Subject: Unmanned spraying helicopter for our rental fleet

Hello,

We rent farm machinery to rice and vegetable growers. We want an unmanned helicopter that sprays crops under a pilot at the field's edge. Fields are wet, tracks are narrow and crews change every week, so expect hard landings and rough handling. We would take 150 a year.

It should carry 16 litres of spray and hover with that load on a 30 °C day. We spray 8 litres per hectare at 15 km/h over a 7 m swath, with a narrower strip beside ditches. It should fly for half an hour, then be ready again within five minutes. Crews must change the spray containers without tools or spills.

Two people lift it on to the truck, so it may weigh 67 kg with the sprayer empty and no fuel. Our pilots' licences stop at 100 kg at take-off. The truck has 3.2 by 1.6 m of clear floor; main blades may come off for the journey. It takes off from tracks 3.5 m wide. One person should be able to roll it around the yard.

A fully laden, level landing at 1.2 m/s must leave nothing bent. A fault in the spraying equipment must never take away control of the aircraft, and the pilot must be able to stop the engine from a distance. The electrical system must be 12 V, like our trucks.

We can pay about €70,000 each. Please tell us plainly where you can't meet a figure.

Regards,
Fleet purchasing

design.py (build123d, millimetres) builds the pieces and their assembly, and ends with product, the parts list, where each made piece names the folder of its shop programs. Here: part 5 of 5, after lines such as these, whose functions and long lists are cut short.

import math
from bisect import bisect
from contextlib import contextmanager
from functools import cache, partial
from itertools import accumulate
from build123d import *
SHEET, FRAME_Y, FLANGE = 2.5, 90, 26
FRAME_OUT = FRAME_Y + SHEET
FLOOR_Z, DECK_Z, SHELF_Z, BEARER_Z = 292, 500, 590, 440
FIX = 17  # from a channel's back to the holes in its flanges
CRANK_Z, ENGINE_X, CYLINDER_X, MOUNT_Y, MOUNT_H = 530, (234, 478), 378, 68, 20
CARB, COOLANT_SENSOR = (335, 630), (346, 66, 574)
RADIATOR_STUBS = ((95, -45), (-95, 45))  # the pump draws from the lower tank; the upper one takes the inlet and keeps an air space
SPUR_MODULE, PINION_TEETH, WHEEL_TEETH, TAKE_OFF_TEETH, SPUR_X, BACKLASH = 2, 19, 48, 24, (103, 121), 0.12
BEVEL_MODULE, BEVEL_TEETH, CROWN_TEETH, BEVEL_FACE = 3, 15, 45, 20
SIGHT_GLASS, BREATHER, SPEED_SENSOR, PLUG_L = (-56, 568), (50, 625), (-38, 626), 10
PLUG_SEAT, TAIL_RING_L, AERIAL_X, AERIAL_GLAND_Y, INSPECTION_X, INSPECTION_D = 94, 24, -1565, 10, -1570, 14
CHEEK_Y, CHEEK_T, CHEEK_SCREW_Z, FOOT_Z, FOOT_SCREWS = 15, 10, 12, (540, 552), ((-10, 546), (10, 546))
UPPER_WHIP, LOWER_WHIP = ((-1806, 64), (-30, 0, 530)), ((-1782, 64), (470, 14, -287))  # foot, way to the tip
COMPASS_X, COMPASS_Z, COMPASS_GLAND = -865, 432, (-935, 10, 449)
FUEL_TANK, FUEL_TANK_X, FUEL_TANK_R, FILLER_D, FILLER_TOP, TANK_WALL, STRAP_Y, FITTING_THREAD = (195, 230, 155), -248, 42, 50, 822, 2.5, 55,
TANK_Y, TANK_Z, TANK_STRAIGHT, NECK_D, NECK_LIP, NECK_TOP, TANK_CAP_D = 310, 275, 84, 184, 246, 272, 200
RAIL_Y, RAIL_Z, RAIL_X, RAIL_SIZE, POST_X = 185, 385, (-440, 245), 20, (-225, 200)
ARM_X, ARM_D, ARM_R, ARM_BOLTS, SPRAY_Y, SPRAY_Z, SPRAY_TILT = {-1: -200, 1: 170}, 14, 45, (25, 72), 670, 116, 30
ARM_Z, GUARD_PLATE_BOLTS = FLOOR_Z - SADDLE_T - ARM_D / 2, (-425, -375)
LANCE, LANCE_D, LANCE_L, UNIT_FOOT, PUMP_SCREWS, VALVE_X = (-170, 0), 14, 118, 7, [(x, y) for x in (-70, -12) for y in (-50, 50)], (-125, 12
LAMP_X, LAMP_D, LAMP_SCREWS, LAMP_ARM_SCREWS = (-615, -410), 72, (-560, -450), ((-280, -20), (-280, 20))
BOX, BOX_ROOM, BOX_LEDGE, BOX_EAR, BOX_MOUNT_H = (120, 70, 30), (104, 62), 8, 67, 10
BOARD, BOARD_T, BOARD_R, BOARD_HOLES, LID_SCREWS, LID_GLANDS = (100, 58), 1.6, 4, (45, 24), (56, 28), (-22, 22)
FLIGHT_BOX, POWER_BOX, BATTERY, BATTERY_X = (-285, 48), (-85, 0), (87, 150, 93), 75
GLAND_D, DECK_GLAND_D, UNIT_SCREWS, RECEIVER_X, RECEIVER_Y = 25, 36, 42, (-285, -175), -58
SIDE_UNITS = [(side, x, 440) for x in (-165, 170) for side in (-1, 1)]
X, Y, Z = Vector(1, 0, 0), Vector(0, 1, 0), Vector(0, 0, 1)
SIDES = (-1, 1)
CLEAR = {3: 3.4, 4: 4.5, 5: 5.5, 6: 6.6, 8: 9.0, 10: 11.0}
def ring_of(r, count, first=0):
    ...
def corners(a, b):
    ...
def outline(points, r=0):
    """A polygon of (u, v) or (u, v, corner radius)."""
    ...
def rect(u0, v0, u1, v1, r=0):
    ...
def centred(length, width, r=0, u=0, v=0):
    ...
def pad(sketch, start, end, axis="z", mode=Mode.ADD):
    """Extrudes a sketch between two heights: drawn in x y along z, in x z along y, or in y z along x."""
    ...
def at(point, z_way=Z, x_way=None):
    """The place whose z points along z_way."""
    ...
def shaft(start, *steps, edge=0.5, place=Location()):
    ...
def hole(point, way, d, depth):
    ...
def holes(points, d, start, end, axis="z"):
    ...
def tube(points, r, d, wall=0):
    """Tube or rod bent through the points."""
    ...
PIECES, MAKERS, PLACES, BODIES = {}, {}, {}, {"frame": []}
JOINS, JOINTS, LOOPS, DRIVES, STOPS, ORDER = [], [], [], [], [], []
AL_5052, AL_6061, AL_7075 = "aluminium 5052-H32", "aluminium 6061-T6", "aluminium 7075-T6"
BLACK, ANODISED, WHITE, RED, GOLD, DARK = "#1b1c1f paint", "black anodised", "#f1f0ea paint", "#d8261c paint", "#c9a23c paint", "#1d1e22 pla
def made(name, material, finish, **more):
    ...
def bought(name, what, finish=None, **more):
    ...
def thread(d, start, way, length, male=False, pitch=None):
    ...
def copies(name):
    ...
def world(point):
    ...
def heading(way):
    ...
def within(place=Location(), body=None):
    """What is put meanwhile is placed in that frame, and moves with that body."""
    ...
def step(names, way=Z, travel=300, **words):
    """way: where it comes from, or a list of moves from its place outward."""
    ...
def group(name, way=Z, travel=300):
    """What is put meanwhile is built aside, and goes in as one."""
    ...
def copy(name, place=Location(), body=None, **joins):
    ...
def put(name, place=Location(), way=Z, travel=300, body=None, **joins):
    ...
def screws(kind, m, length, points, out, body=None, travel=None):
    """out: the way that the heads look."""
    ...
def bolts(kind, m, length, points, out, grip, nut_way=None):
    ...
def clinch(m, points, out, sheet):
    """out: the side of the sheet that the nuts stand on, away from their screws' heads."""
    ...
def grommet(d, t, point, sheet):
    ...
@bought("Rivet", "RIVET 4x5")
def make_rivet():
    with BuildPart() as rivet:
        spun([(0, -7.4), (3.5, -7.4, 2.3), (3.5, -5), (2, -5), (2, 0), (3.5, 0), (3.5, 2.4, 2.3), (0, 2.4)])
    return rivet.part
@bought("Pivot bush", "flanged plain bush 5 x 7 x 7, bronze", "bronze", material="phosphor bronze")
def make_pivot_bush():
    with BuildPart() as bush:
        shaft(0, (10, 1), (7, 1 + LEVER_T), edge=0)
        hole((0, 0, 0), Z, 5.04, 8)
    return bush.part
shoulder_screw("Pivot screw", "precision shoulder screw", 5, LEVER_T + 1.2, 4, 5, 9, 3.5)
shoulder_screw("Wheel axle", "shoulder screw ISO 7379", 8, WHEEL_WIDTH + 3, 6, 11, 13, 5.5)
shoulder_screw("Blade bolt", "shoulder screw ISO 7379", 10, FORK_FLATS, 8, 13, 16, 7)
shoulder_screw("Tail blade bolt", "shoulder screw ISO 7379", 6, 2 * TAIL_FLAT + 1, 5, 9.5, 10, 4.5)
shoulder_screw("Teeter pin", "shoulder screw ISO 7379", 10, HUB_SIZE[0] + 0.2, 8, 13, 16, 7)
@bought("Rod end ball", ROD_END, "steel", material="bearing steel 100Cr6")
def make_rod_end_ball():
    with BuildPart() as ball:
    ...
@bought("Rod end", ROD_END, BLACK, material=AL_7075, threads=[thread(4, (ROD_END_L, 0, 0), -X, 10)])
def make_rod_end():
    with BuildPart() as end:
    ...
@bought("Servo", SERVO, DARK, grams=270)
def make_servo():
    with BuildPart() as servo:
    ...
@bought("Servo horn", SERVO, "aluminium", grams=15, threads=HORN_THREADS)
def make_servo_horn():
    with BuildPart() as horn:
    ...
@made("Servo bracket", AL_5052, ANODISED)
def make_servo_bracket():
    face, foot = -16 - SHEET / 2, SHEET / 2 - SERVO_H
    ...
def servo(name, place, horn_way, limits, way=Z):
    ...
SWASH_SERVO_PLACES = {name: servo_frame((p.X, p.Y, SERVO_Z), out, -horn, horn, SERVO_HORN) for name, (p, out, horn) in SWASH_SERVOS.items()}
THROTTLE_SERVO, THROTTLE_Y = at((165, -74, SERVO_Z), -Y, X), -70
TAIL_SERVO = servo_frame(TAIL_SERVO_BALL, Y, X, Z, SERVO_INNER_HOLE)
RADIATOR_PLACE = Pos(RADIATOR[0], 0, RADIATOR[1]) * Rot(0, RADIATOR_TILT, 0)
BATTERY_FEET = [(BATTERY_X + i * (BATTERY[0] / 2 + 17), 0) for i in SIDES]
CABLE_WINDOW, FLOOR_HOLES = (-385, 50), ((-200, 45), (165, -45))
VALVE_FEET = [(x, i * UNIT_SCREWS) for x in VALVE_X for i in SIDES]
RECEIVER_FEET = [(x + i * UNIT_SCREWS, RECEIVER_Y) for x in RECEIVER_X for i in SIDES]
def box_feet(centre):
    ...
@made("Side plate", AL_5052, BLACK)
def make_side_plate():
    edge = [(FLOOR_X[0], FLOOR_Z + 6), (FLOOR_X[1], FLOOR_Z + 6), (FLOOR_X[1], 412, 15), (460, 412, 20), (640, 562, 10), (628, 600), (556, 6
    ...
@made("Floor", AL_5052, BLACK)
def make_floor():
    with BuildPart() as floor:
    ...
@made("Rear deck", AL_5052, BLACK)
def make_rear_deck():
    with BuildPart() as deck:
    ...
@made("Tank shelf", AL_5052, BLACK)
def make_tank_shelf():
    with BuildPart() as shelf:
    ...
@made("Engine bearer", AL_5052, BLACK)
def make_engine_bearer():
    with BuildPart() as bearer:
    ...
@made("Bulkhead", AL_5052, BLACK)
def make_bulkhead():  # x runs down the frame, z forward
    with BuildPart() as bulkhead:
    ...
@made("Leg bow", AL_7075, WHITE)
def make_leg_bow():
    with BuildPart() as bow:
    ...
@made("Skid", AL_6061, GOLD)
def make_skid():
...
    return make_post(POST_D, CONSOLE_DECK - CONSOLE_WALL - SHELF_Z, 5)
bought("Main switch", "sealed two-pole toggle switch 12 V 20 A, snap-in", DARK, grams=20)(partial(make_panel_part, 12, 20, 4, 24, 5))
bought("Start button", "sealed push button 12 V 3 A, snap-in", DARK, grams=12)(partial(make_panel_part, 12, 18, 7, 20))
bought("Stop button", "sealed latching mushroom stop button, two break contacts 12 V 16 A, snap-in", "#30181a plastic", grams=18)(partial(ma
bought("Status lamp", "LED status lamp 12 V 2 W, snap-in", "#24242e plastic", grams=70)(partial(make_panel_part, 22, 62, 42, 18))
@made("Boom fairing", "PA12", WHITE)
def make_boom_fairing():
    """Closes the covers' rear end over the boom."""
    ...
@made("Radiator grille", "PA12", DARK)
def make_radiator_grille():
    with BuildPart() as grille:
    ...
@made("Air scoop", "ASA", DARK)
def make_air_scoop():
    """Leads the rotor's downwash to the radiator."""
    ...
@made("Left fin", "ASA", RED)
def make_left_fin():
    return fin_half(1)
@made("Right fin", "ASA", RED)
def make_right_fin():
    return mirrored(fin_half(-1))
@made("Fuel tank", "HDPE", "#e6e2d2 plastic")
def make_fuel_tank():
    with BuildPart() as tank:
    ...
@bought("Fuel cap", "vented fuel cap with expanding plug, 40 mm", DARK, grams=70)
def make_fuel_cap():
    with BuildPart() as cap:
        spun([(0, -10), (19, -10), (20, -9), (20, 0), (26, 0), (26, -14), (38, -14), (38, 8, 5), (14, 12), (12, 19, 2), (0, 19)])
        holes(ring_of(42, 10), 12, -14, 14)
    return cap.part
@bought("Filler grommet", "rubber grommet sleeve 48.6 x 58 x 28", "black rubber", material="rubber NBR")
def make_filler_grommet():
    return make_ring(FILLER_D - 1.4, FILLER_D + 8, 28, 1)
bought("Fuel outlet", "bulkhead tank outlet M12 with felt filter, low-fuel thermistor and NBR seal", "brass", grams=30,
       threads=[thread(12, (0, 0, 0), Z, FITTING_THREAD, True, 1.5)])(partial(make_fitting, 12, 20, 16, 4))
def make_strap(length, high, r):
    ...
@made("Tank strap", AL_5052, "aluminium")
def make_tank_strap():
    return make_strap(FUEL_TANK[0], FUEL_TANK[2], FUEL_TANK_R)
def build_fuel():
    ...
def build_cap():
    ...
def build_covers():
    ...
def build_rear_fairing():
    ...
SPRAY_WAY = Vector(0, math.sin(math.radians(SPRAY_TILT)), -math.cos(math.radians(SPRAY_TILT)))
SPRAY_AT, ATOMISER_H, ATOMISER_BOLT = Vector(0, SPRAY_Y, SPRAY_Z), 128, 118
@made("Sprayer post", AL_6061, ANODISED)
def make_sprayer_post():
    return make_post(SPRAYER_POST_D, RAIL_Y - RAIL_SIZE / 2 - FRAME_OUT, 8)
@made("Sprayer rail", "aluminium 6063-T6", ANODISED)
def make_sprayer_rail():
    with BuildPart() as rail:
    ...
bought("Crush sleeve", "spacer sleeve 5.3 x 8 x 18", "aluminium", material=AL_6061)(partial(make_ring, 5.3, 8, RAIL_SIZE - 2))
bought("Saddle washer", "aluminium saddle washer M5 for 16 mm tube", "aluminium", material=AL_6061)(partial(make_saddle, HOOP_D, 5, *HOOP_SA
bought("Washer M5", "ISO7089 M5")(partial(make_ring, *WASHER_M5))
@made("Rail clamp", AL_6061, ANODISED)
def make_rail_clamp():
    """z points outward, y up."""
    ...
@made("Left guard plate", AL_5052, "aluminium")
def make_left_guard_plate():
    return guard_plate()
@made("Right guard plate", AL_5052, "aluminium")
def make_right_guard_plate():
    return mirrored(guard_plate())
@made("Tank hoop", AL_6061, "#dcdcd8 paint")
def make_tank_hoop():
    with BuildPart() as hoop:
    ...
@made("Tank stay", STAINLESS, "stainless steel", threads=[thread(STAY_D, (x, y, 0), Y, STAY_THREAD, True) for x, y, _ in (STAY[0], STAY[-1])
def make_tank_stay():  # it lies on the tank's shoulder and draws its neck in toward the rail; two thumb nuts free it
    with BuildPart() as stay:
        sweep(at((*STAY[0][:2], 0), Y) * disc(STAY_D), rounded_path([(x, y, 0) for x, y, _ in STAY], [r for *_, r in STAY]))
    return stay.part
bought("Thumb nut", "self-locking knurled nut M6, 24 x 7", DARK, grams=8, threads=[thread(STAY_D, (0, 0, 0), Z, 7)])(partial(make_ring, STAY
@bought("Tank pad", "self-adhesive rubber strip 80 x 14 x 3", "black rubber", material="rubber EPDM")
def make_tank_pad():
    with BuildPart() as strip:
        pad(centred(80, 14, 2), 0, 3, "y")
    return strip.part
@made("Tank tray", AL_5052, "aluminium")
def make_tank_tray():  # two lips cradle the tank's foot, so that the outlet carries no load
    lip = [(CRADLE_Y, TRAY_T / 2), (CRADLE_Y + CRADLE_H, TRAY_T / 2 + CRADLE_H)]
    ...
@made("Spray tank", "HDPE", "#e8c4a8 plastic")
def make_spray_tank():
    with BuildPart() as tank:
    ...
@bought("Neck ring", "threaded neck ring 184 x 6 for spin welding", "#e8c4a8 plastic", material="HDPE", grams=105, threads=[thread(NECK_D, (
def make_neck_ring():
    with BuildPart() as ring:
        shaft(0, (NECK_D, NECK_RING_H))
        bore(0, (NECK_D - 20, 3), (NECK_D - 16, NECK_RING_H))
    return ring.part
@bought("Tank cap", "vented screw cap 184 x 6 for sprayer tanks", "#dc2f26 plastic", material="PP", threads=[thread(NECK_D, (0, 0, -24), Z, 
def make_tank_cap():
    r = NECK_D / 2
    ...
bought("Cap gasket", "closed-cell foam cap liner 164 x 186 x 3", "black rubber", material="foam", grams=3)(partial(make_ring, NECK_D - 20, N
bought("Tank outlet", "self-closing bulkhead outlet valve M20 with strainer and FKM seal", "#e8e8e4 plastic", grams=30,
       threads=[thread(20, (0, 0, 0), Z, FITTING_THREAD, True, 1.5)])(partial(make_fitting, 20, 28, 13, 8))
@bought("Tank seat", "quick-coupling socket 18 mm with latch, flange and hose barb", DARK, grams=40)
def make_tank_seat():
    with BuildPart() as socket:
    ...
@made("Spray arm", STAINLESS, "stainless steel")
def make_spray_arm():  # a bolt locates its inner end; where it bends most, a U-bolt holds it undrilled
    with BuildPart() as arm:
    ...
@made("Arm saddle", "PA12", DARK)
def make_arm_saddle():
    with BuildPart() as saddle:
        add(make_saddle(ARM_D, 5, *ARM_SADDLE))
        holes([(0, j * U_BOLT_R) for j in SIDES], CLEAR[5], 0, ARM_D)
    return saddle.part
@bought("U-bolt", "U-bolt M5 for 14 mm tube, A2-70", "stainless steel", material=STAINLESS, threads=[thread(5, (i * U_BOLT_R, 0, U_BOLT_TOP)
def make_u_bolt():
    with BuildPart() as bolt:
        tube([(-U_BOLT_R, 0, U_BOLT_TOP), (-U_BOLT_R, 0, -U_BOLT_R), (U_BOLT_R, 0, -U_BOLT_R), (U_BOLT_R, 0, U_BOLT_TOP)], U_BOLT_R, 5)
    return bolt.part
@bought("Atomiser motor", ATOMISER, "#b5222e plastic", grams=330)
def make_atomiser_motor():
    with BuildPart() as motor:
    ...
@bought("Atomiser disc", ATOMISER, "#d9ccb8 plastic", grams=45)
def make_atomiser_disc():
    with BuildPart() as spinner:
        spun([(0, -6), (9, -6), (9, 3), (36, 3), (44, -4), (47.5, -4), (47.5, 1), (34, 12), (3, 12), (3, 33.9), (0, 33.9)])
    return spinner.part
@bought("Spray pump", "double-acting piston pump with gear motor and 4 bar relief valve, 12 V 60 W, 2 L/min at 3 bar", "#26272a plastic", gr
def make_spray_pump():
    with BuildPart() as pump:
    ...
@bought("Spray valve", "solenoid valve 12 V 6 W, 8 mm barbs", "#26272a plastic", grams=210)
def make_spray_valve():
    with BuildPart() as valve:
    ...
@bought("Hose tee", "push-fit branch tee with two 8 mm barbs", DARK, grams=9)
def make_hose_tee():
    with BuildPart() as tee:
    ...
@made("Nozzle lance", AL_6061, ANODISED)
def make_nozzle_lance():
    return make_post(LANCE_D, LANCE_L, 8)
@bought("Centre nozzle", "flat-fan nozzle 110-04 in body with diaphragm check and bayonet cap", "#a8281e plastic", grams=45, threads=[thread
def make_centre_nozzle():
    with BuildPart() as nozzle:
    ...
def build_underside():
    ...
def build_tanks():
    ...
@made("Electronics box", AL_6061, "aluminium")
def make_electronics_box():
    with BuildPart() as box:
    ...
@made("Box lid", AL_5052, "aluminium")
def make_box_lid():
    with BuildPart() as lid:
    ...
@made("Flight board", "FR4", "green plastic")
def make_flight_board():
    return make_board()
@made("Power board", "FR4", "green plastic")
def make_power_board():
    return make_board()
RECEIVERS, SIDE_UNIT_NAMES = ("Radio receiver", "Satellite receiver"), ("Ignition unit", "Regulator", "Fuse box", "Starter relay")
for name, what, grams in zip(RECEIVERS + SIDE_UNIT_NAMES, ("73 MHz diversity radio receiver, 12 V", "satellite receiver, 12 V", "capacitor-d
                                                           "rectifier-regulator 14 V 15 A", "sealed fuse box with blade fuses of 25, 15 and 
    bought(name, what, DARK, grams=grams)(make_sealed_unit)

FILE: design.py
@bought("Battery", "sealed lead-acid starter battery 12 V 6 Ah", DARK, grams=2300)
def make_battery():
    with BuildPart() as battery:
        pad(centred(BATTERY[0], BATTERY[2], 4, 0, BATTERY[2] / 2), -BATTERY[1] / 2, BATTERY[1] / 2, "y")
        for j in SIDES:
            pad(centred(12, 12, 2, -28, j * 60), BATTERY[2], BATTERY[2] + 8)
    return battery.part


@bought("Battery buffer", "self-adhesive rubber buffer 16 x 12.7", "black rubber", material="rubber EPDM")
def make_battery_buffer():
    with BuildPart() as buffer:
        shaft(0, (16, FRAME_Y - SHEET - BATTERY[1] / 2 + 0.2), edge=1)
    return buffer.part


@made("Battery strap", AL_5052, "aluminium")
def make_battery_strap():
    return make_strap(BATTERY[0], BATTERY[2], 4)


@bought("Warning lamp", "LED warning lamp 12 V 6 W, rear-facing", "#17181c plastic", grams=420, threads=[thread(5, (x, 0, 0), Z, 10) for x in LAMP_SCREWS])
def make_warning_lamp():
    rear, front = LAMP_X
    with BuildPart() as lamp:
        shaft(rear, (LAMP_D, rear + 42), (LAMP_D - 12, rear + 56), (LAMP_D - 4, front - 30), (LAMP_D - 22, front), edge=4, place=at((0, 0, LAMP_D / 2 + 2), X))
        pad(rect(LAMP_SCREWS[0] - 10, -12, LAMP_SCREWS[1] + 10, 12, 4), 0, 16)
        pad(outline([(rear + 45, 60), (rear + 100, 60), (rear + 100, 100), (rear + 75, 100)], 4), -14, 14, "y")
        hole((rear, 0, LAMP_D / 2 + 2), X, LAMP_D - 14, 8)
        holes([(x, 0) for x in LAMP_SCREWS], 5, 0, 10)
    return lamp.part


@made("Lamp arm", AL_5052, "aluminium")
def make_lamp_arm():
    x, y = LAMP_ARM_SCREWS[1]
    with BuildPart() as arm:
        pad(outline([(LAMP_SCREWS[0] - 16, -16), (x + 12, -y - 12), (x + 12, y + 12), (LAMP_SCREWS[0] - 16, 16)], 6), -5, 0)
        holes([*LAMP_ARM_SCREWS, *((x, 0) for x in LAMP_SCREWS)], CLEAR[5], -5, 0)
    return arm.part


LAMP_GUARD, LAMP_GUARD_D, LAMP_GUARD_R = [(x, -11, z) for x, z in ((-432, -5), (-432, -22), (-468, -42), (-570, -36), (-570, -5))], 6, 12


@made("Lamp guard", AL_6061, "aluminium")
def make_lamp_guard():
    with BuildPart() as guard:
        tube(LAMP_GUARD, LAMP_GUARD_R, LAMP_GUARD_D)
    return guard.part


def electronics(board, centre, z):
    step([copy("Box mount", Pos(x, y, z)) for x, y in box_feet(centre)], Z, 20)
    with within(Pos(*centre, z + BOX_MOUNT_H)):
        with group(board.lower()):
            put("Electronics box")
            put(board, Pos(0, 0, BOX_LEDGE), Z, 50)
            screws("cap", 3, 6, [(*p, BOX_LEDGE + BOARD_T) for p in corners(*BOARD_HOLES)], Z)
            with group(f"{board.lower()} lid", Z, 30):  # lid and cables are bedded in silicone
                lid = put("Box lid", Pos(0, 0, BOX[2]))
                for x in LID_GLANDS:
                    grommet(GLAND_D, 2, (x, 0, BOX[2]), lid)
            screws("button", 3, 8, [(*p, BOX[2] + 2) for p in corners(*LID_SCREWS)], Z)
        screws("button", 4, 8, [(*p, 3) for p in corners(BOX_EAR, 22)], Z)

def build_floor():
    floor = put("Floor", Pos(0, 0, FLOOR_Z))
    clinch(4, [(*p, FLOOR_Z) for p in (*box_feet(POWER_BOX), *BATTERY_FEET)], -Z, floor)
    clinch(4, [(*p, FLOOR_Z + SHEET) for p in VALVE_FEET], Z, floor)
    for p in FLOOR_HOLES:
        grommet(GLAND_D, SHEET, (*p, FLOOR_Z), floor)
    put("Nozzle lance", Pos(*LANCE, FLOOR_Z - LANCE_L), -Z, 30)
    screws("button", 8, 16, [(*LANCE, FLOOR_Z + SHEET)], Z)
    electronics("Power board", POWER_BOX, FLOOR_Z + SHEET)
    for side in SIDES:
        put("Battery buffer", at((BATTERY_X - 10, side * (FRAME_Y - SHEET), FLOOR_Z + FIX), -Y * side), -Y * side, 20, glue=floor)
    put("Battery", Pos(BATTERY_X, 0, FLOOR_Z + SHEET))
    put("Battery strap", Pos(BATTERY_X, 0, FLOOR_Z + SHEET))
    screws("cap", 4, 8, [(x, y, FLOOR_Z + SHEET + 2) for x, y in BATTERY_FEET], Z)


def build_electrics():
    electronics("Flight board", FLIGHT_BOX, DECK_Z)
    for name, x in zip(RECEIVERS, RECEIVER_X):
        put(name, Pos(x, RECEIVER_Y, DECK_Z), Z, 150)
    screws("cap", 4, 8, [(*p, DECK_Z + 3) for p in RECEIVER_FEET], Z)
    for name, (side, x, z) in zip(SIDE_UNIT_NAMES, SIDE_UNITS):
        put(name, at((x, side * FRAME_OUT, z), Y * side, -X * side), Y * side, 60)
        screws("cap", 4, 8, [(x + i * UNIT_SCREWS, side * (FRAME_OUT + 3), z) for i in SIDES], Y * side)


def build_lamp():
    with group("warning lamp", -Z, 150), within(Pos(0, 0, FLOOR_Z)):
        put("Lamp guard", Location(), -Z, 30, weld=put("Lamp arm"))
        put("Warning lamp", Location(), Z, 40)
        screws("button", 5, 12, [(x, 0, -5) for x in LAMP_SCREWS], -Z)
    bolts("button", 5, 16, [(x, y, FLOOR_Z - 5) for x, y in LAMP_ARM_SCREWS], -Z, 5 + SHEET, [Z * 70, -X * 400])


def build():
    build_floor()
    build_frame()
    build_landing_gear()
    build_underside()
    build_gearbox()
    build_engine()
    servo("tail servo", TAIL_SERVO, Z, [-15.5, 15.5], [Y * 14, Z * 200])
    build_boom()
    build_electrics()
    build_lamp()
    build_rear_fairing()
    build_fuel()
    build_swashplate()
    build_scissor()
    build_washout()
    build_cap()
    build_head()
    build_tail_links()
    build_covers()
    build_tail_grips()
    build_tail_blades()
    build_tanks()
    build_blades()
    build_cables()


# ---------------------------------------------------------------- cables and hoses

# Supply: 12 V. The battery (6 Ah) and the generator's regulator (14 V, 15 A) meet at the fuse box, 25 A for the charging lead. Two circuits leave it,
#   each with a 15 A fuse, a pole of the main switch and a pole of the stop button to itself, so that no fault of the sprayer reaches the flight controls.
#   Work circuit, 10 A, to the power board: a transistor with a diode across its load for the pump (5 A), each atomiser (1.7 A), each valve (0.5 A),
#     the warning lamp (0.5 A) and the starter relay's coil (0.3 A). The relay feeds the starter motor (80 A) straight from the battery.
#   Flight circuit, 5 A in flight and 8.5 A at most, to the flight board: five servo plugs (1.2 A each), radio receiver, satellite receiver, compass,
#     status lamp, and the ignition unit (1 A) behind a 3 A fuse and a transistor; 3.3 V at 0.2 A from its own regulator for processor and gyros.
#     Inputs: rotor speed from the gearbox's sensor and engine speed from the ignition, for the governor; coolant heat, low fuel and the battery's volts,
#     for the warning lamp. It commands the power board's transistors over the link cable.
#   The engine runs only while the processor holds the ignition's transistor on: the pilot's stop switch on the transmitter, or a dead board, stops it.
#   The stop button breaks both circuits, and so cuts ignition, servos and sprayer. The start button works the starter relay.
#   On each board, plugs of one series and pin count have one pin-out: loads take JST XH and VH, the link and the start button JST PH, the ignition Micro-Fit.
# A black lead holds all the cores of its unit, the return too; the leads' plugs and ties and the hoses' clips are left out
CABLES = []


def cable(d, finish, *points):
    points = [Vector(p) for p in points]
    ways = [((b - p).normalized() if b != p else Vector()) + ((p - a).normalized() if a != p else Vector()) for a, p, b in zip(points[:1] + points, points, points[1:] + points[-1:])]
    CABLES.append({"d": d, "finish": finish, "through": [["frame", world(p), heading(w.normalized())] for p, w in zip(points, ways)]})


def gland(centre, floor, k, slot):
    """From a board up through one of its lid's grommets."""
    dx, dy = [*ring_of(6.3, 7), (0, 0)][slot]
    x, y, z = centre[0] + LID_GLANDS[k] + dx, centre[1] + dy, floor + BOX_MOUNT_H
    return [(x, y, z + BOX_LEDGE + BOARD_T), (x, y, z + BOX[2] - 6), (x, y, z + BOX[2] + 10)]


def build_cables():
    wire, hose, black = partial(cable, 4, "black rubber"), partial(cable, 9, "#d9b98a plastic"), "black rubber"
    power, flight = partial(gland, POWER_BOX, FLOOR_Z + SHEET), partial(gland, FLIGHT_BOX, DECK_Z)
    plus, minus = ((BATTERY_X - 28, j * 60, FLOOR_Z + SHEET + BATTERY[2] + 8) for j in (1, -1))
    ignition, regulator, fuses, relay = ((x, side * (FRAME_OUT + 30), z) for side, x, z in SIDE_UNITS)
    radio, satellite = ((x, RECEIVER_Y, DECK_Z + 30) for x in RECEIVER_X)
    main, start, stop = ((x, y, CONSOLE_DECK - 20) for x, y in SWITCHES.values())
    servo_back = {name: (place * Pos(17, 0, -62)).position for name, place in {**SWASH_SERVO_PLACES, "throttle": THROTTLE_SERVO}.items()}
    up_deck = lambda dx, dy: [(-330, 45 + dy, 440 + dx), (CABLE_WINDOW[0] + dx, CABLE_WINDOW[1] + dy, 478), (CABLE_WINDOW[0] + dx, CABLE_WINDOW[1] + dy, 520)]
    # battery, charging and starting
    cable(5, "#b02018 plastic", plus, (52, 50, 410), (90, -40, 408), (105, -92, 408), (135, -130, 422), fuses)
    cable(6, "#b02018 plastic", fuses, (135, -134, 432), (95, -96, 416), (70, -40, 424), (10, 45, 422), (-150, 58, 425), *up_deck(8, 8), (-415, 35, 590), (-500, -10, 645), (-548, -32, 660), main)
    cable(6, "#b02018 plastic", main, (-562, -30, 655), (-542, -14, 640), (-522, -3, 655), stop)
    cable(5, "#b02018 plastic", stop, (-516, -4, 660), (-490, -5, 640), (-415, 28, 590), *up_deck(8, 0)[::-1], (-100, 20, 400), *power(1, 0)[::-1])
    cable(5, black, minus, (25, -55, 412), (-40, -15, 385), *power(1, 1)[::-1])
    cable(8, "#b02018 plastic", plus, (50, 68, 412), (65, 95, 412), (105, 126, 426), (150, 138, 440), relay)
    cable(8, "#b02018 plastic", relay, (178, 138, 455), (200, 115, 520), (225, 70, 585), (ENGINE_X[0] + 14, 52, CRANK_Z + 58))
    cable(8, black, minus, (70, -58, 418), (200, -45, 425), (238, -30, 455), (255, -20, 482))
    wire((455, 54, CRANK_Z), (455, 85, 500), (435, 102, 462), (300, 102, 465), (200, 103, 482), (50, 104, 480), (-100, 104, 480), (-150, 132, 455), regulator)
    wire(regulator, (-150, 134, 436), (-100, 112, 432), (-70, 80, 432), (-20, 20, 432), (40, -40, 434), (85, -94, 418), (130, -138, 438), fuses)
    wire(*power(1, 3), (-40, 20, 390), (20, 72, 412), (45, 95, 418), (90, 126, 440), (150, 134, 450), relay)
    # ignition
    wire(*flight(0, 6), (-322, 42, 568), (-368, 42, 564), *up_deck(-9, -5)[::-1], (-110, -40, 423), (-70, -85, 425), (-98, -118, 425), (-148, -138, 431), ignition)
    wire((455, -54, CRANK_Z), (452, -78, 508), (436, -100, 482), (300, -100, 478), (200, -103, 487), (50, -104, 486), (-100, -104, 487), (-152, -132, 462), ignition)
    cable(6, black, ignition, (-150, -134, 458), (-100, -106, 480), (50, -104, 480), (200, -104, 480), (300, -104, 465), (430, -106, 465), (464, -135, 505), (458, -160, 528), (444, -165, CRANK_Z))
    cable(6, black, ignition, (-150, -136, 448), (-100, -112, 472), (50, -112, 472), (200, -112, 472), (300, -111, 460), (420, -112, 458), (455, -92, 478), (460, -40, 462), (460, 40, 462), (460, 92, 480),
          (460, 135, 510), (445, 160, 528), (424, 165, CRANK_Z))
    # console and flight board
    wire(start, (-548, 32, 660), (-500, 20, 645), (-425, 42, 590), *up_deck(-2, 9)[::-1], (-140, 20, 390), *power(0, 0)[::-1])
    cable(5, "#b02018 plastic", stop, (-515, 4, 660), (-490, 8, 640), (-425, 25, 592), (-385, 36, 574), (-322, 48, 574), *flight(0, 0)[::-1])
    cable(5, black, minus, (25, -50, 416), (-110, -10, 426), *up_deck(-2, -9), (-368, 36, 560), (-322, 45, 571), *flight(0, 7)[::-1])
    wire(*power(0, 1), (-140, 10, 385), *up_deck(-2, 0), (-365, 50, 568), (-322, 50, 570), *flight(0, 5)[::-1])
    wire((COVER_WALL_X + PLUG_L + 22, *SPEED_SENSOR), (172, -44, 628), (166, -92, 640), (100, -102, 642), (0, -96, 642), (-80, -92, 622), (-102, -66, 594), (-130, -40, 574), (-235, 25, 574), *flight(1, 5)[::-1])
    wire(Vector(COOLANT_SENSOR) + Z * 22, (344, 68, 612), (325, 76, 630), (260, 86, 645), (170, 99, 645), (100, 103, 644), (0, 99, 640), (-72, 98, 626), (-100, 82, 588), (-130, 74, 568), (-235, 62, 574), *flight(1, 6)[::-1])
    wire((FUEL_TANK_X, 8, SHELF_Z - 10), (-250, 24, 578), (-258, 40, 570), *flight(1, 7)[::-1])
    wire((PANEL * Pos(0, 0, -18)).position, (-398, 10, 700), (-400, 40, 620), (-385, 55, 578), (-322, 54, 574), *flight(0, 1)[::-1])
    wire(*flight(0, 2), (-312, 25, 572), (-335, -30, 572), (-348, -68, 545), (TAIL_SERVO * Pos(50, 0, -32)).position)
    wire(*flight(0, 3), (-298, 25, 574), (-288, -30, 572), (-285, RECEIVER_Y, 550), radio)
    wire(*flight(1, 0), (-250, 28, 566), (-190, -20, 568), (-175, RECEIVER_Y, 550), satellite)
    for slot, way in enumerate((
            [(-130, 30, 573), (-106, 10, 605), (-112, -60, 670), (-116, -90, 692), servo_back["right servo"]],
            [(-130, 50, 574), (-112, 55, 582), (-110, 62, 610), (-116, 85, 685), servo_back["left servo"]],
            [(-130, 58, 572), (-100, 72, 600), (-75, 86, 640), (0, 86, 655), (70, 90, 682), (95, 90, 694), servo_back["front servo"]],
            [(-130, 66, 570), (-98, 80, 598), (-72, 92, 638), (0, 92, 652), (100, 100, 680), (155, 70, 692), (180, 12, 695), servo_back["throttle"]]), 1):
        wire(*flight(1, slot), (-235, 38 + 5 * slot, 572), *way)
    # through the boom
    wire((COMPASS_X - 53, 0, COMPASS_Z - 36), (-940, 3, 392), (-950, 8, 410), (*COMPASS_GLAND[:2], 432), (*COMPASS_GLAND[:2], 446), (*COMPASS_GLAND[:2], 458), (*COMPASS_GLAND[:2], 468), (-922, 12, 484), (-885, 14, 486), (-560, 40, 512), (-480, 46, 530),
         (-380, 66, 560), (-325, 60, 566), *flight(0, 4)[::-1])
    cable(3, black, *((AERIAL_X, AERIAL_GLAND_Y, BOOM_TOP + dz) for dz in (2, -6, -14)), (-1545, 22, 600), (-1200, 38, 545), (-620, 18, 498), (-540, -30, 512), (-470, -12, 513), (-410, -10, 512), (-350, -12, 513),
          (-310, -24, 550), (-240, -40, 553), (-188, -54, 548), satellite)
    cable(3, black, (*UPPER_WHIP[0], FOOT_Z[0]), (-1795, 55, 530), (-1762, 30, 535), (-1742, 25.5, 558.5), (-1715, 29, 562.5), (-1690, 29, 562.5), (-1200, 30, 530), (-620, 10, 490), (-540, -38, 505),
          (-470, -14, 506), (-410, -16, 505), (-350, -18, 506), (-315, -30, 545), (-292, -48, 545), radio)
    cable(3, black, (*LOWER_WHIP[0], FOOT_Z[1]), (-1778, 55, 554.5), (-1762, 32, 554.5), (-1742, 29.5, 562.5), (-1715, 31, 565.3), (-1690, 31, 565.3), (-1200, 34, 532), (-620, 14, 492), (-540, -34, 508),
          (-470, -11, 508), (-410, -12, 507), (-350, -14, 508), (-312, -26, 548), (-290, -46, 548), radio)
    cable(3, black, (POST_X[0] - 6, -223, 441), (-255, -210, 430), (-258, -170, 400), (-258, -112, 392), (-265, -100, 430), (-288, -100, 520), (-292, -82, 545), (-287, -60, 546), radio)
    # sprayer and warning lamp
    wire(*power(0, 2), (-140, -10, 372), (-330, 0, 335), (LAMP_X[1], 0, FLOOR_Z + LAMP_D / 2 + 2))
    rear_hole, front_hole = ([(*p, 322), (*p, 302), (*p, 285)] for p in FLOOR_HOLES)
    wire(*power(0, 3), (-150, 20, 365), *rear_hole, (-170, 40, 258), (-110, 28, 250), (-88, 12, 248))
    wire(*power(0, 4), (-150, 28, 365), *((x - 6, y, z) for x, y, z in rear_hole), (-190, 25, 268), (VALVE_X[0] - 15, 0, 265))
    wire(*power(1, 4), (-30, -40, 375), (15, -82, 360), (130, -82, 350), *front_hole, (155, -25, 268), (VALVE_X[1] + 15, 0, 265))
    for side, lead in ((-1, [*power(0, 5), (-150, 36, 365), *((x + 6, y, z) for x, y, z in rear_hole), (-186, 20, 262)]),
                       (1, [*power(1, 5), (-30, -34, 382), (15, -80, 366), (75, -80, 362), (130, -80, 356), *((x + 6, y, z) for x, y, z in front_hole), (182, -15, 262)])):
        head = lambda back, aside: (ARM_X[side] + aside, side * (SPRAY_AT - SPRAY_WAY * back).Y, (SPRAY_AT - SPRAY_WAY * back).Z)
        wire(*lead, (ARM_X[side] + 12, side * 100, ARM_Z - 4), (ARM_X[side] + 10, side * 400, ARM_Z), (ARM_X[side] + 10, side * 545, ARM_Z), head(150, 12), head(86, 18))
        hose((0, side * TANK_Y, TANK_Z - 46), (0, side * 300, 195), (10, side * 200, 160), (20, side * 85, 155), (20, side * 62, 182))
        loop = [(ARM_X[side] + dx, side * y, z) for dx, y, z in ((-15, 330, 268), (-15, 430, 268), (-17, 520, 268), (-60, 610, 225), (-135, 630, 215), (-165, 640, 160), (-120, 655, 125))]
        hose((VALVE_X[1] + 20 * side, 44, 226), (VALVE_X[1] + 36 * side, 50, 226), *([(60, 95, 240), (-140, 70, 205), (-205, -20, 235), (-214, -150, 262)] if side < 0 else [(168, 95, 240), (156, 170, 258)]), *loop, head(19, -42))
    for i, x in zip(SIDES, VALVE_X):
        hose((20 + 20 * i, 0, FLOOR_Z - 118), (20 + 38 * i, -4, 174), (100 * i, -50, 188), (x, -60, 218), (x, -36, 226))
    hose((VALVE_X[0], 36, 226), (-132, 62, 218), (-160, 62, 165), (LANCE[0], 30, FLOOR_Z - LANCE_L - 20))
    # fuel and coolant
    cable(6, "#c8b040 plastic", (FUEL_TANK_X, 0, SHELF_Z - 16), (-238, -16, 566), (-200, -60, 570), (-120, -68, 574), (-85, -84, 630), (0, -86, 655), (70, -95, 655), (140, -80, 648), (260, -30, 640), (CARB[0] - 22, 0, 640))
    stubs = [(RADIATOR_PLACE * Pos(*p, -38)).position for p in RADIATOR_STUBS]
    jackets = [(CYLINDER_X - 22, side * 110, CRANK_Z + 62) for side in SIDES]
    cable(20, black, jackets[1], (372, 110, 618), (430, 92, 608), (470, 58, 594), stubs[1])
    # the right cylinder's hose is a moulded branch of the left one's
    cable(20, black, jackets[0], (366, -106, 616), (398, -82, 600), (405, 0, 594), (410, 70, 596), (430, 92, 608))
    cable(20, black, stubs[0], (625, -45, 499), (597, -46, 492), (560, -47, 505), (537, -48, 534), (512, -49, 565), (ENGINE_X[1], -50, CRANK_Z + 46))


def flying(turns, seconds, throttle=0, collective=0, forward=0, sideways=0, pedal=0):
    servos = {"left servo": collective + forward / 2 + sideways, "right servo": sideways - collective - forward / 2, "front servo": collective - forward, "tail servo": pedal, "throttle servo": throttle}
    return {"move": {"main rotor": 360 * turns, "right atomiser": 720 * turns, "left atomiser": 720 * turns, "teeter": 0, "seesaw": 0, **servos}, "seconds": seconds, "steady": True}


if __name__ == "__main__":
    build()
    assembly = Compound(children=[
        *copies("Floor"),  # Floor
        *copies("Clinch nut M4"),  # Clinch nut M4
        *copies("Grommet 25x2.5"),  # Grommet 25x2.5
        *copies("Nozzle lance"),  # Nozzle lance
        *copies("Button screw M8x16"),  # Button screw M8x16
        *copies("Box mount"),  # Box mount
        *copies("Electronics box"),  # Electronics box
        *copies("Power board"),  # Power board
        *copies("Cap screw M3x6"),  # Cap screw M3x6
        *copies("Box lid"),  # Box lid
        *copies("Grommet 25x2"),  # Grommet 25x2
        *copies("Button screw M3x8"),  # Button screw M3x8
        *copies("Button screw M4x8"),  # Button screw M4x8
        *copies("Battery buffer"),  # Battery buffer
        *copies("Battery"),  # Battery
        *copies("Battery strap"),  # Battery strap
        *copies("Cap screw M4x8"),  # Cap screw M4x8
        *copies("Side plate"),  # Side plate
        *copies("Clinch nut M5"),  # Clinch nut M5
        *copies("Edge trim"),  # Edge trim
        *copies("Clinch stud"),  # Clinch stud
        *copies("Latch post"),  # Latch post
        *copies("Rear deck"),  # Rear deck
        *copies("Grommet 36x2.5"),  # Grommet 36x2.5
        *copies("Bulkhead"),  # Bulkhead
        *copies("Engine bearer"),  # Engine bearer
        *copies("Cross post"),  # Cross post
        *copies("Rivet"),  # Rivet
        *copies("Stud M8x30"),  # Stud M8x30
        *copies("Sprayer post"),  # Sprayer post
        *copies("Leg bow"),  # Leg bow
        *copies("Button screw M6x25"),  # Button screw M6x25
        *copies("Lock nut M6"),  # Lock nut M6
        *copies("Skid saddle"),  # Skid saddle
        *copies("Skid"),  # Skid
        *copies("Wheel bracket"),  # Wheel bracket
        *copies("Skid clamp"),  # Skid clamp
        *copies("Button screw M6x50"),  # Button screw M6x50
        *copies("Wheel"),  # Wheel
        *copies("Wheel axle"),  # Wheel axle
        *copies("Jam nut M6"),  # Jam nut M6
        *copies("Spray pump"),  # Spray pump
        *copies("Cap screw M5x16"),  # Cap screw M5x16
        *copies("Lock nut M5"),  # Lock nut M5
        *copies("Spray valve"),  # Spray valve
        *copies("Cap screw M4x12"),  # Cap screw M4x12
        *copies("Hose tee"),  # Hose tee
        *copies("Centre nozzle"),  # Centre nozzle
        *copies("Arm saddle"),  # Arm saddle
        *copies("Spray arm"),  # Spray arm
        *copies("Tube plug 14x1"),  # Tube plug 14x1
        *copies("Cap screw M5x30"),  # Cap screw M5x30
        *copies("U-bolt"),  # U-bolt
        *copies("Atomiser motor"),  # Atomiser motor
        *copies("Atomiser disc"),  # Atomiser disc
        *copies("Button screw M5x30"),  # Button screw M5x30
        *copies("Gear case"),  # Gear case
        *copies("Bearing 6001 inner"),  # Bearing 6001 inner
        *copies("Bearing 6001 outer"),  # Bearing 6001 outer
        *copies("Lip seal 12x28"),  # Lip seal 12x28
        *copies("Bearing 6204 inner"),  # Bearing 6204 inner
        *copies("Bearing 6204 outer"),  # Bearing 6204 outer
        *copies("Mast spacer"),  # Mast spacer
        *copies("Shim 20x28x0.5"),  # Shim 20x28x0.5
        *copies("Crown wheel"),  # Crown wheel
        *copies("Mast"),  # Mast
        *copies("Key 6x56"),  # Key 6x56
        *copies("Shaft nut"),  # Shaft nut
        *copies("Dowel 3x20"),  # Dowel 3x20
        *copies("Sump cap"),  # Sump cap
        *copies("Cap screw M5x14"),  # Cap screw M5x14
        *copies("Drain plug"),  # Drain plug
        *copies("Bearing plate"),  # Bearing plate
        *copies("Dowel 4x28"),  # Dowel 4x28
        *copies("Bearing NJ204 inner"),  # Bearing NJ204 inner
        *copies("Bearing NJ204 outer"),  # Bearing NJ204 outer
        *copies("Bearing 6203 inner"),  # Bearing 6203 inner
        *copies("Bearing 6203 outer"),  # Bearing 6203 outer
        *copies("Layshaft"),  # Layshaft
        *copies("Key 5x20"),  # Key 5x20
        *copies("Bevel pinion"),  # Bevel pinion
        *copies("Shim 6x20x2"),  # Shim 6x20x2
        *copies("Cap screw M6x12"),  # Cap screw M6x12
        *copies("Key 6x20"),  # Key 6x20
        *copies("Spur wheel"),  # Spur wheel
        *copies("Input shaft"),  # Input shaft
        *copies("Take-off shaft"),  # Take-off shaft
        *copies("Key 4x14"),  # Key 4x14
        *copies("Take-off gear"),  # Take-off gear
        *copies("Gear cover"),  # Gear cover
        *copies("Bearing NJ203 inner"),  # Bearing NJ203 inner
        *copies("Bearing NJ203 outer"),  # Bearing NJ203 outer
        *copies("Lip seal 25x35"),  # Lip seal 25x35
        *copies("Sight glass"),  # Sight glass
        *copies("Breather"),  # Breather
        *copies("Speed sensor"),  # Speed sensor
        *copies("Seal sleeve"),  # Seal sleeve
        *copies("Clutch drum"),  # Clutch drum
        *copies("Drum bearing"),  # Drum bearing
        *copies("Freewheel"),  # Freewheel
        *copies("Servo deck"),  # Servo deck
        *copies("Cap post"),  # Cap post
        *copies("Cap screw M5x12"),  # Cap screw M5x12
        *copies("Mast tower"),  # Mast tower
        *copies("Bearing 6005 inner"),  # Bearing 6005 inner
        *copies("Bearing 6005 outer"),  # Bearing 6005 outer
        *copies("Cap screw M5x18"),  # Cap screw M5x18
        *copies("Bearing 6205 inner"),  # Bearing 6205 inner
        *copies("Bearing 6205 outer"),  # Bearing 6205 outer
        *copies("Lip seal 25x52"),  # Lip seal 25x52
        *copies("Scissor bracket"),  # Scissor bracket
        *copies("Engine"),  # Engine
        *copies("Crankshaft"),  # Crankshaft
        *copies("Engine mount"),  # Engine mount
        *copies("Lock nut M8"),  # Lock nut M8
        *copies("Clutch hub"),  # Clutch hub
        *copies("Torsion bush"),  # Torsion bush
        *copies("Clutch shoe"),  # Clutch shoe
        *copies("Clutch lining"),  # Clutch lining
        *copies("Garter spring"),  # Garter spring
        *copies("Shoe retainer"),  # Shoe retainer
        *copies("Shim 17x24x2"),  # Shim 17x24x2
        *copies("Pilot bearing"),  # Pilot bearing
        *copies("Shim 8x22x2"),  # Shim 8x22x2
        *copies("Coolant sensor"),  # Coolant sensor
        *copies("Carburettor"),  # Carburettor
        *copies("Throttle lever"),  # Throttle lever
        *copies("Cap screw M6x16"),  # Cap screw M6x16
        *copies("Plug cap"),  # Plug cap
        *copies("Cap screw M8x12"),  # Cap screw M8x12
        *copies("Muffler shell"),  # Muffler shell
        *copies("Muffler baffle"),  # Muffler baffle
        *copies("Muffler end"),  # Muffler end
        *copies("Exhaust pipe"),  # Exhaust pipe
        *copies("Exhaust flange"),  # Exhaust flange
        *copies("Shield post"),  # Shield post
        *copies("Heat shield"),  # Heat shield
        *copies("Exhaust stub"),  # Exhaust stub
        *copies("Silencer shell"),  # Silencer shell
        *copies("Silencer end"),  # Silencer end
        *copies("Radiator"),  # Radiator
        *copies("Button screw M6x12"),  # Button screw M6x12
        *copies("Servo bracket"),  # Servo bracket
        *copies("Servo"),  # Servo
        *copies("Servo horn"),  # Servo horn
        *copies("Lock nut M4"),  # Lock nut M4
        *copies("Shaft coupling"),  # Shaft coupling
        *copies("Angle box"),  # Angle box
        *copies("Angle box input"),  # Angle box input
        *copies("Angle box output"),  # Angle box output
        *copies("Belt pulley"),  # Belt pulley
        *copies("Dowel 4x30"),  # Dowel 4x30
        *copies("Right boom shell"),  # Right boom shell
        *copies("Left boom shell"),  # Left boom shell
        *copies("Tail ring"),  # Tail ring
        *copies("Pushrod guide"),  # Pushrod guide
        *copies("Boom ring"),  # Boom ring
        *copies("Cable bush 8"),  # Cable bush 8
        *copies("Satellite aerial"),  # Satellite aerial
        *copies("Inspection plug"),  # Inspection plug
        *copies("Tail plug"),  # Tail plug
        *copies("Cable bush 13"),  # Cable bush 13
        *copies("Tail cheek"),  # Tail cheek
        *copies("Tail shaft"),  # Tail shaft
        *copies("Pitch sleeve"),  # Pitch sleeve
        *copies("Pitch spider"),  # Pitch spider
        *copies("Pitch ring"),  # Pitch ring
        *copies("Bearing 6802 inner"),  # Bearing 6802 inner
        *copies("Bearing 6802 outer"),  # Bearing 6802 outer
        *copies("Dowel 3x12"),  # Dowel 3x12
        *copies("Tail hub"),  # Tail hub
        *copies("Dowel 4x20"),  # Dowel 4x20
        *copies("Bellcrank"),  # Bellcrank
        *copies("Pivot bush"),  # Pivot bush
        *copies("Bellcrank ball"),  # Bellcrank ball
        *copies("Bellcrank ball race"),  # Bellcrank ball race
        *copies("Jam nut M4"),  # Jam nut M4
        *copies("Rod end ball"),  # Rod end ball
        *copies("Rod end"),  # Rod end
        *copies("Button screw M4x16"),  # Button screw M4x16
        *copies("Tail foot"),  # Tail foot
        *copies("Cap screw M4x16"),  # Cap screw M4x16
        *copies("Pivot screw"),  # Pivot screw
        *copies("Tail guard"),  # Tail guard
        *copies("Tube plug 14x1.5"),  # Tube plug 14x1.5
        *copies("Pushrod tube"),  # Pushrod tube
        *copies("Pushrod end"),  # Pushrod end
        *copies("Boom fairing"),  # Boom fairing
        *copies("Compass saddle"),  # Compass saddle
        *copies("Insert M4"),  # Insert M4
        *copies("Compass"),  # Compass
        *copies("Button screw M4x10"),  # Button screw M4x10
        *copies("Tail belt"),  # Tail belt
        *copies("Roller bracket"),  # Roller bracket
        *copies("Roller stud"),  # Roller stud
        *copies("Roller"),  # Roller
        *copies("Button screw M6x10"),  # Button screw M6x10
        *copies("Flight board"),  # Flight board
        *copies("Radio receiver"),  # Radio receiver
        *copies("Satellite receiver"),  # Satellite receiver
        *copies("Ignition unit"),  # Ignition unit
        *copies("Regulator"),  # Regulator
        *copies("Fuse box"),  # Fuse box
        *copies("Starter relay"),  # Starter relay
        *copies("Lamp arm"),  # Lamp arm
        *copies("Lamp guard"),  # Lamp guard
        *copies("Warning lamp"),  # Warning lamp
        *copies("Button screw M5x12"),  # Button screw M5x12
        *copies("Button screw M5x16"),  # Button screw M5x16
        *copies("Right rear fairing"),  # Right rear fairing
        *copies("Left rear fairing"),  # Left rear fairing
        *copies("Tank shelf"),  # Tank shelf
        *copies("Console post"),  # Console post
        *copies("Button screw M5x8"),  # Button screw M5x8
        *copies("Fuel tank"),  # Fuel tank
        *copies("Fuel outlet"),  # Fuel outlet
        *copies("Sealing washer 12"),  # Sealing washer 12
        *copies("Fitting nut M12"),  # Fitting nut M12
        *copies("Tank strap"),  # Tank strap
        *copies("Lower swash ring"),  # Lower swash ring
        *copies("Bearing 6810 inner"),  # Bearing 6810 inner
        *copies("Bearing 6810 outer"),  # Bearing 6810 outer
        *copies("Upper swash ring"),  # Upper swash ring
        *copies("Swash ball"),  # Swash ball
        *copies("Swash ball race"),  # Swash ball race
        *copies("Stud M4x98"),  # Stud M4x98
        *copies("Stud M4x158"),  # Stud M4x158
        *copies("Scissor arm"),  # Scissor arm
        *copies("Radius link"),  # Radius link
        *copies("Stud M4x20"),  # Stud M4x20
        *copies("Washout slider"),  # Washout slider
        *copies("Washout arm"),  # Washout arm
        *copies("Stud M4x132"),  # Stud M4x132
        *copies("Stud M4x194"),  # Stud M4x194
        *copies("Cover pad"),  # Cover pad
        *copies("Mast cap"),  # Mast cap
        *copies("Filler grommet"),  # Filler grommet
        *copies("Fuel cap"),  # Fuel cap
        *copies("Cap latch"),  # Cap latch
        *copies("Button screw M5x20"),  # Button screw M5x20
        *copies("Head block"),  # Head block
        *copies("Dowel 4x80"),  # Dowel 4x80
        *copies("Head damper"),  # Head damper
        *copies("Rotor hub"),  # Rotor hub
        *copies("Teeter bush"),  # Teeter bush
        *copies("Seesaw"),  # Seesaw
        *copies("Bearing 688 inner"),  # Bearing 688 inner
        *copies("Bearing 688 outer"),  # Bearing 688 outer
        *copies("Stabiliser bar"),  # Stabiliser bar
        *copies("Teeter pin"),  # Teeter pin
        *copies("Cap screw M6x50"),  # Cap screw M6x50
        *copies("Shim 8x10x1"),  # Shim 8x10x1
        *copies("Bar arm"),  # Bar arm
        *copies("Paddle"),  # Paddle
        *copies("Paddle weight"),  # Paddle weight
        *copies("Blade spindle"),  # Blade spindle
        *copies("Thrust washer"),  # Thrust washer
        *copies("Blade grip"),  # Blade grip
        *copies("Needle bearing"),  # Needle bearing
        *copies("Pitch horn"),  # Pitch horn
        *copies("Thrust 81104 housing race"),  # Thrust 81104 housing race
        *copies("Thrust 81104 shaft race"),  # Thrust 81104 shaft race
        *copies("Spindle washer"),  # Spindle washer
        *copies("Cap screw M10x25"),  # Cap screw M10x25
        *copies("Mixing lever"),  # Mixing lever
        *copies("Stud M4x34"),  # Stud M4x34
        *copies("Head button"),  # Head button
        *copies("Cap screw M3x10"),  # Cap screw M3x10
        *copies("Stud M4x16"),  # Stud M4x16
        *copies("Console"),  # Console
        *copies("Main switch"),  # Main switch
        *copies("Start button"),  # Start button
        *copies("Stop button"),  # Stop button
        *copies("Status lamp"),  # Status lamp
        *copies("Right cover"),  # Right cover
        *copies("Right latch"),  # Right latch
        *copies("Right vent"),  # Right vent
        *copies("Right fin"),  # Right fin
        *copies("Button screw M4x14"),  # Button screw M4x14
        *copies("Left cover"),  # Left cover
        *copies("Left latch"),  # Left latch
        *copies("Left vent"),  # Left vent
        *copies("Left fin"),  # Left fin
        *copies("Radiator grille"),  # Radiator grille
        *copies("Air scoop"),  # Air scoop
        *copies("Upper whip"),  # Upper whip
        *copies("Lower whip"),  # Lower whip
        *copies("Tail grip"),  # Tail grip
        *copies("Thrust F8-16 housing race"),  # Thrust F8-16 housing race
        *copies("Thrust F8-16 shaft race"),  # Thrust F8-16 shaft race
        *copies("Shim 8x10x0.5"),  # Shim 8x10x0.5
        *copies("Shim 5x10x1"),  # Shim 5x10x1
        *copies("Cap screw M5x10"),  # Cap screw M5x10
        *copies("Tail blade"),  # Tail blade
        *copies("Tail blade bush"),  # Tail blade bush
        *copies("Shim 6x12x1"),  # Shim 6x12x1
        *copies("Tail blade bolt"),  # Tail blade bolt
        *copies("Sprayer rail"),  # Sprayer rail
        *copies("Crush sleeve"),  # Crush sleeve
        *copies("Right guard plate"),  # Right guard plate
        *copies("Tank hoop"),  # Tank hoop
        *copies("Tube plug 16x1.5"),  # Tube plug 16x1.5
        *copies("Saddle washer"),  # Saddle washer
        *copies("Button screw M5x50"),  # Button screw M5x50
        *copies("Washer M5"),  # Washer M5
        *copies("Tank pad"),  # Tank pad
        *copies("Tank tray"),  # Tank tray
        *copies("Tank seat"),  # Tank seat
        *copies("Cap screw M3x8"),  # Cap screw M3x8
        *copies("Rail clamp"),  # Rail clamp
        *copies("Cap screw M8x45"),  # Cap screw M8x45
        *copies("Spray tank"),  # Spray tank
        *copies("Neck ring"),  # Neck ring
        *copies("Tank outlet"),  # Tank outlet
        *copies("Sealing washer 20"),  # Sealing washer 20
        *copies("Fitting nut M20"),  # Fitting nut M20
        *copies("Tank cap"),  # Tank cap
        *copies("Cap gasket"),  # Cap gasket
        *copies("Tank stay"),  # Tank stay
        *copies("Thumb nut"),  # Thumb nut
        *copies("Left guard plate"),  # Left guard plate
        *copies("Side whip"),  # Side whip
        *copies("Blade root"),  # Blade root
        *copies("Blade cuff"),  # Blade cuff
        *copies("Main blade"),  # Main blade
        *copies("Dowel 6x16"),  # Dowel 6x16
        *copies("Trailing edge"),  # Trailing edge
        *copies("Blade tip"),  # Blade tip
        *copies("Shim 10x16x1"),  # Shim 10x16x1
        *copies("Blade bolt"),  # Blade bolt
    ])

    product = {
        "name": "Crop-spraying helicopter",
        "yearly": 150,
        "pieces": {name: PIECES[name] for name in PLACES},
        "bodies": BODIES,
        "joins": JOINS,
        "joints": JOINTS,
        "stops": STOPS,
        "loops": LOOPS,
        "couples": [
            {"follows": "layshaft", "drive": "main rotor", "ratio": -CROWN_TEETH / BEVEL_TEETH, "between": ["Bevel pinion-1", "Crown wheel-1"]},
            {"follows": "input shaft", "drive": "layshaft", "ratio": -WHEEL_TEETH / PINION_TEETH, "between": ["Input shaft-1", "Spur wheel-1"]},
            {"follows": "crankshaft", "drive": "input shaft", "ratio": 1, "between": ["Clutch lining-1", "Clutch drum-1"], "friction": True, "planet": True},  # the linings ride on the hub
            {"follows": "take-off", "drive": "input shaft", "ratio": -PINION_TEETH / TAKE_OFF_TEETH, "between": ["Take-off gear-1", "Input shaft-1"]},
            {"follows": "belt drive", "drive": "take-off", "ratio": -1, "between": ["Angle box output-1", "Angle box input-1"], "unit": True},
            {"follows": "tail rotor", "drive": "belt drive", "between": ["Belt pulley-2", "Belt pulley-1"], "belt": "Tail belt-1"},
        ],
        "bends": [[f"Head damper-{k}", "Rotor hub-1"] for k in (1, 2)],
        "drives": DRIVES,
        "tools": [{"on": f"Spray tank-{k}", "at": [0, side * TANK_Y, TANK_Z + 100], "payload_kg": 8} for k, side in zip((1, 2), SIDES)],
        "balances": True,
        "tolerances": {"together": [["Blade root", "Main blade"]]},
        "order": ORDER,
        "cables": CABLES,
        "show": [
            flying(0.5, 1.5, throttle=30),
            flying(1.5, 1.5, throttle=30, collective=18),
            flying(2.5, 1.5, throttle=30, collective=6, forward=14, pedal=14),
            flying(3.5, 1.5, throttle=20, sideways=14, pedal=-14),
            flying(4, 1),
        ],
        "spec": {"grams": 67000, "volts": 12},
    }
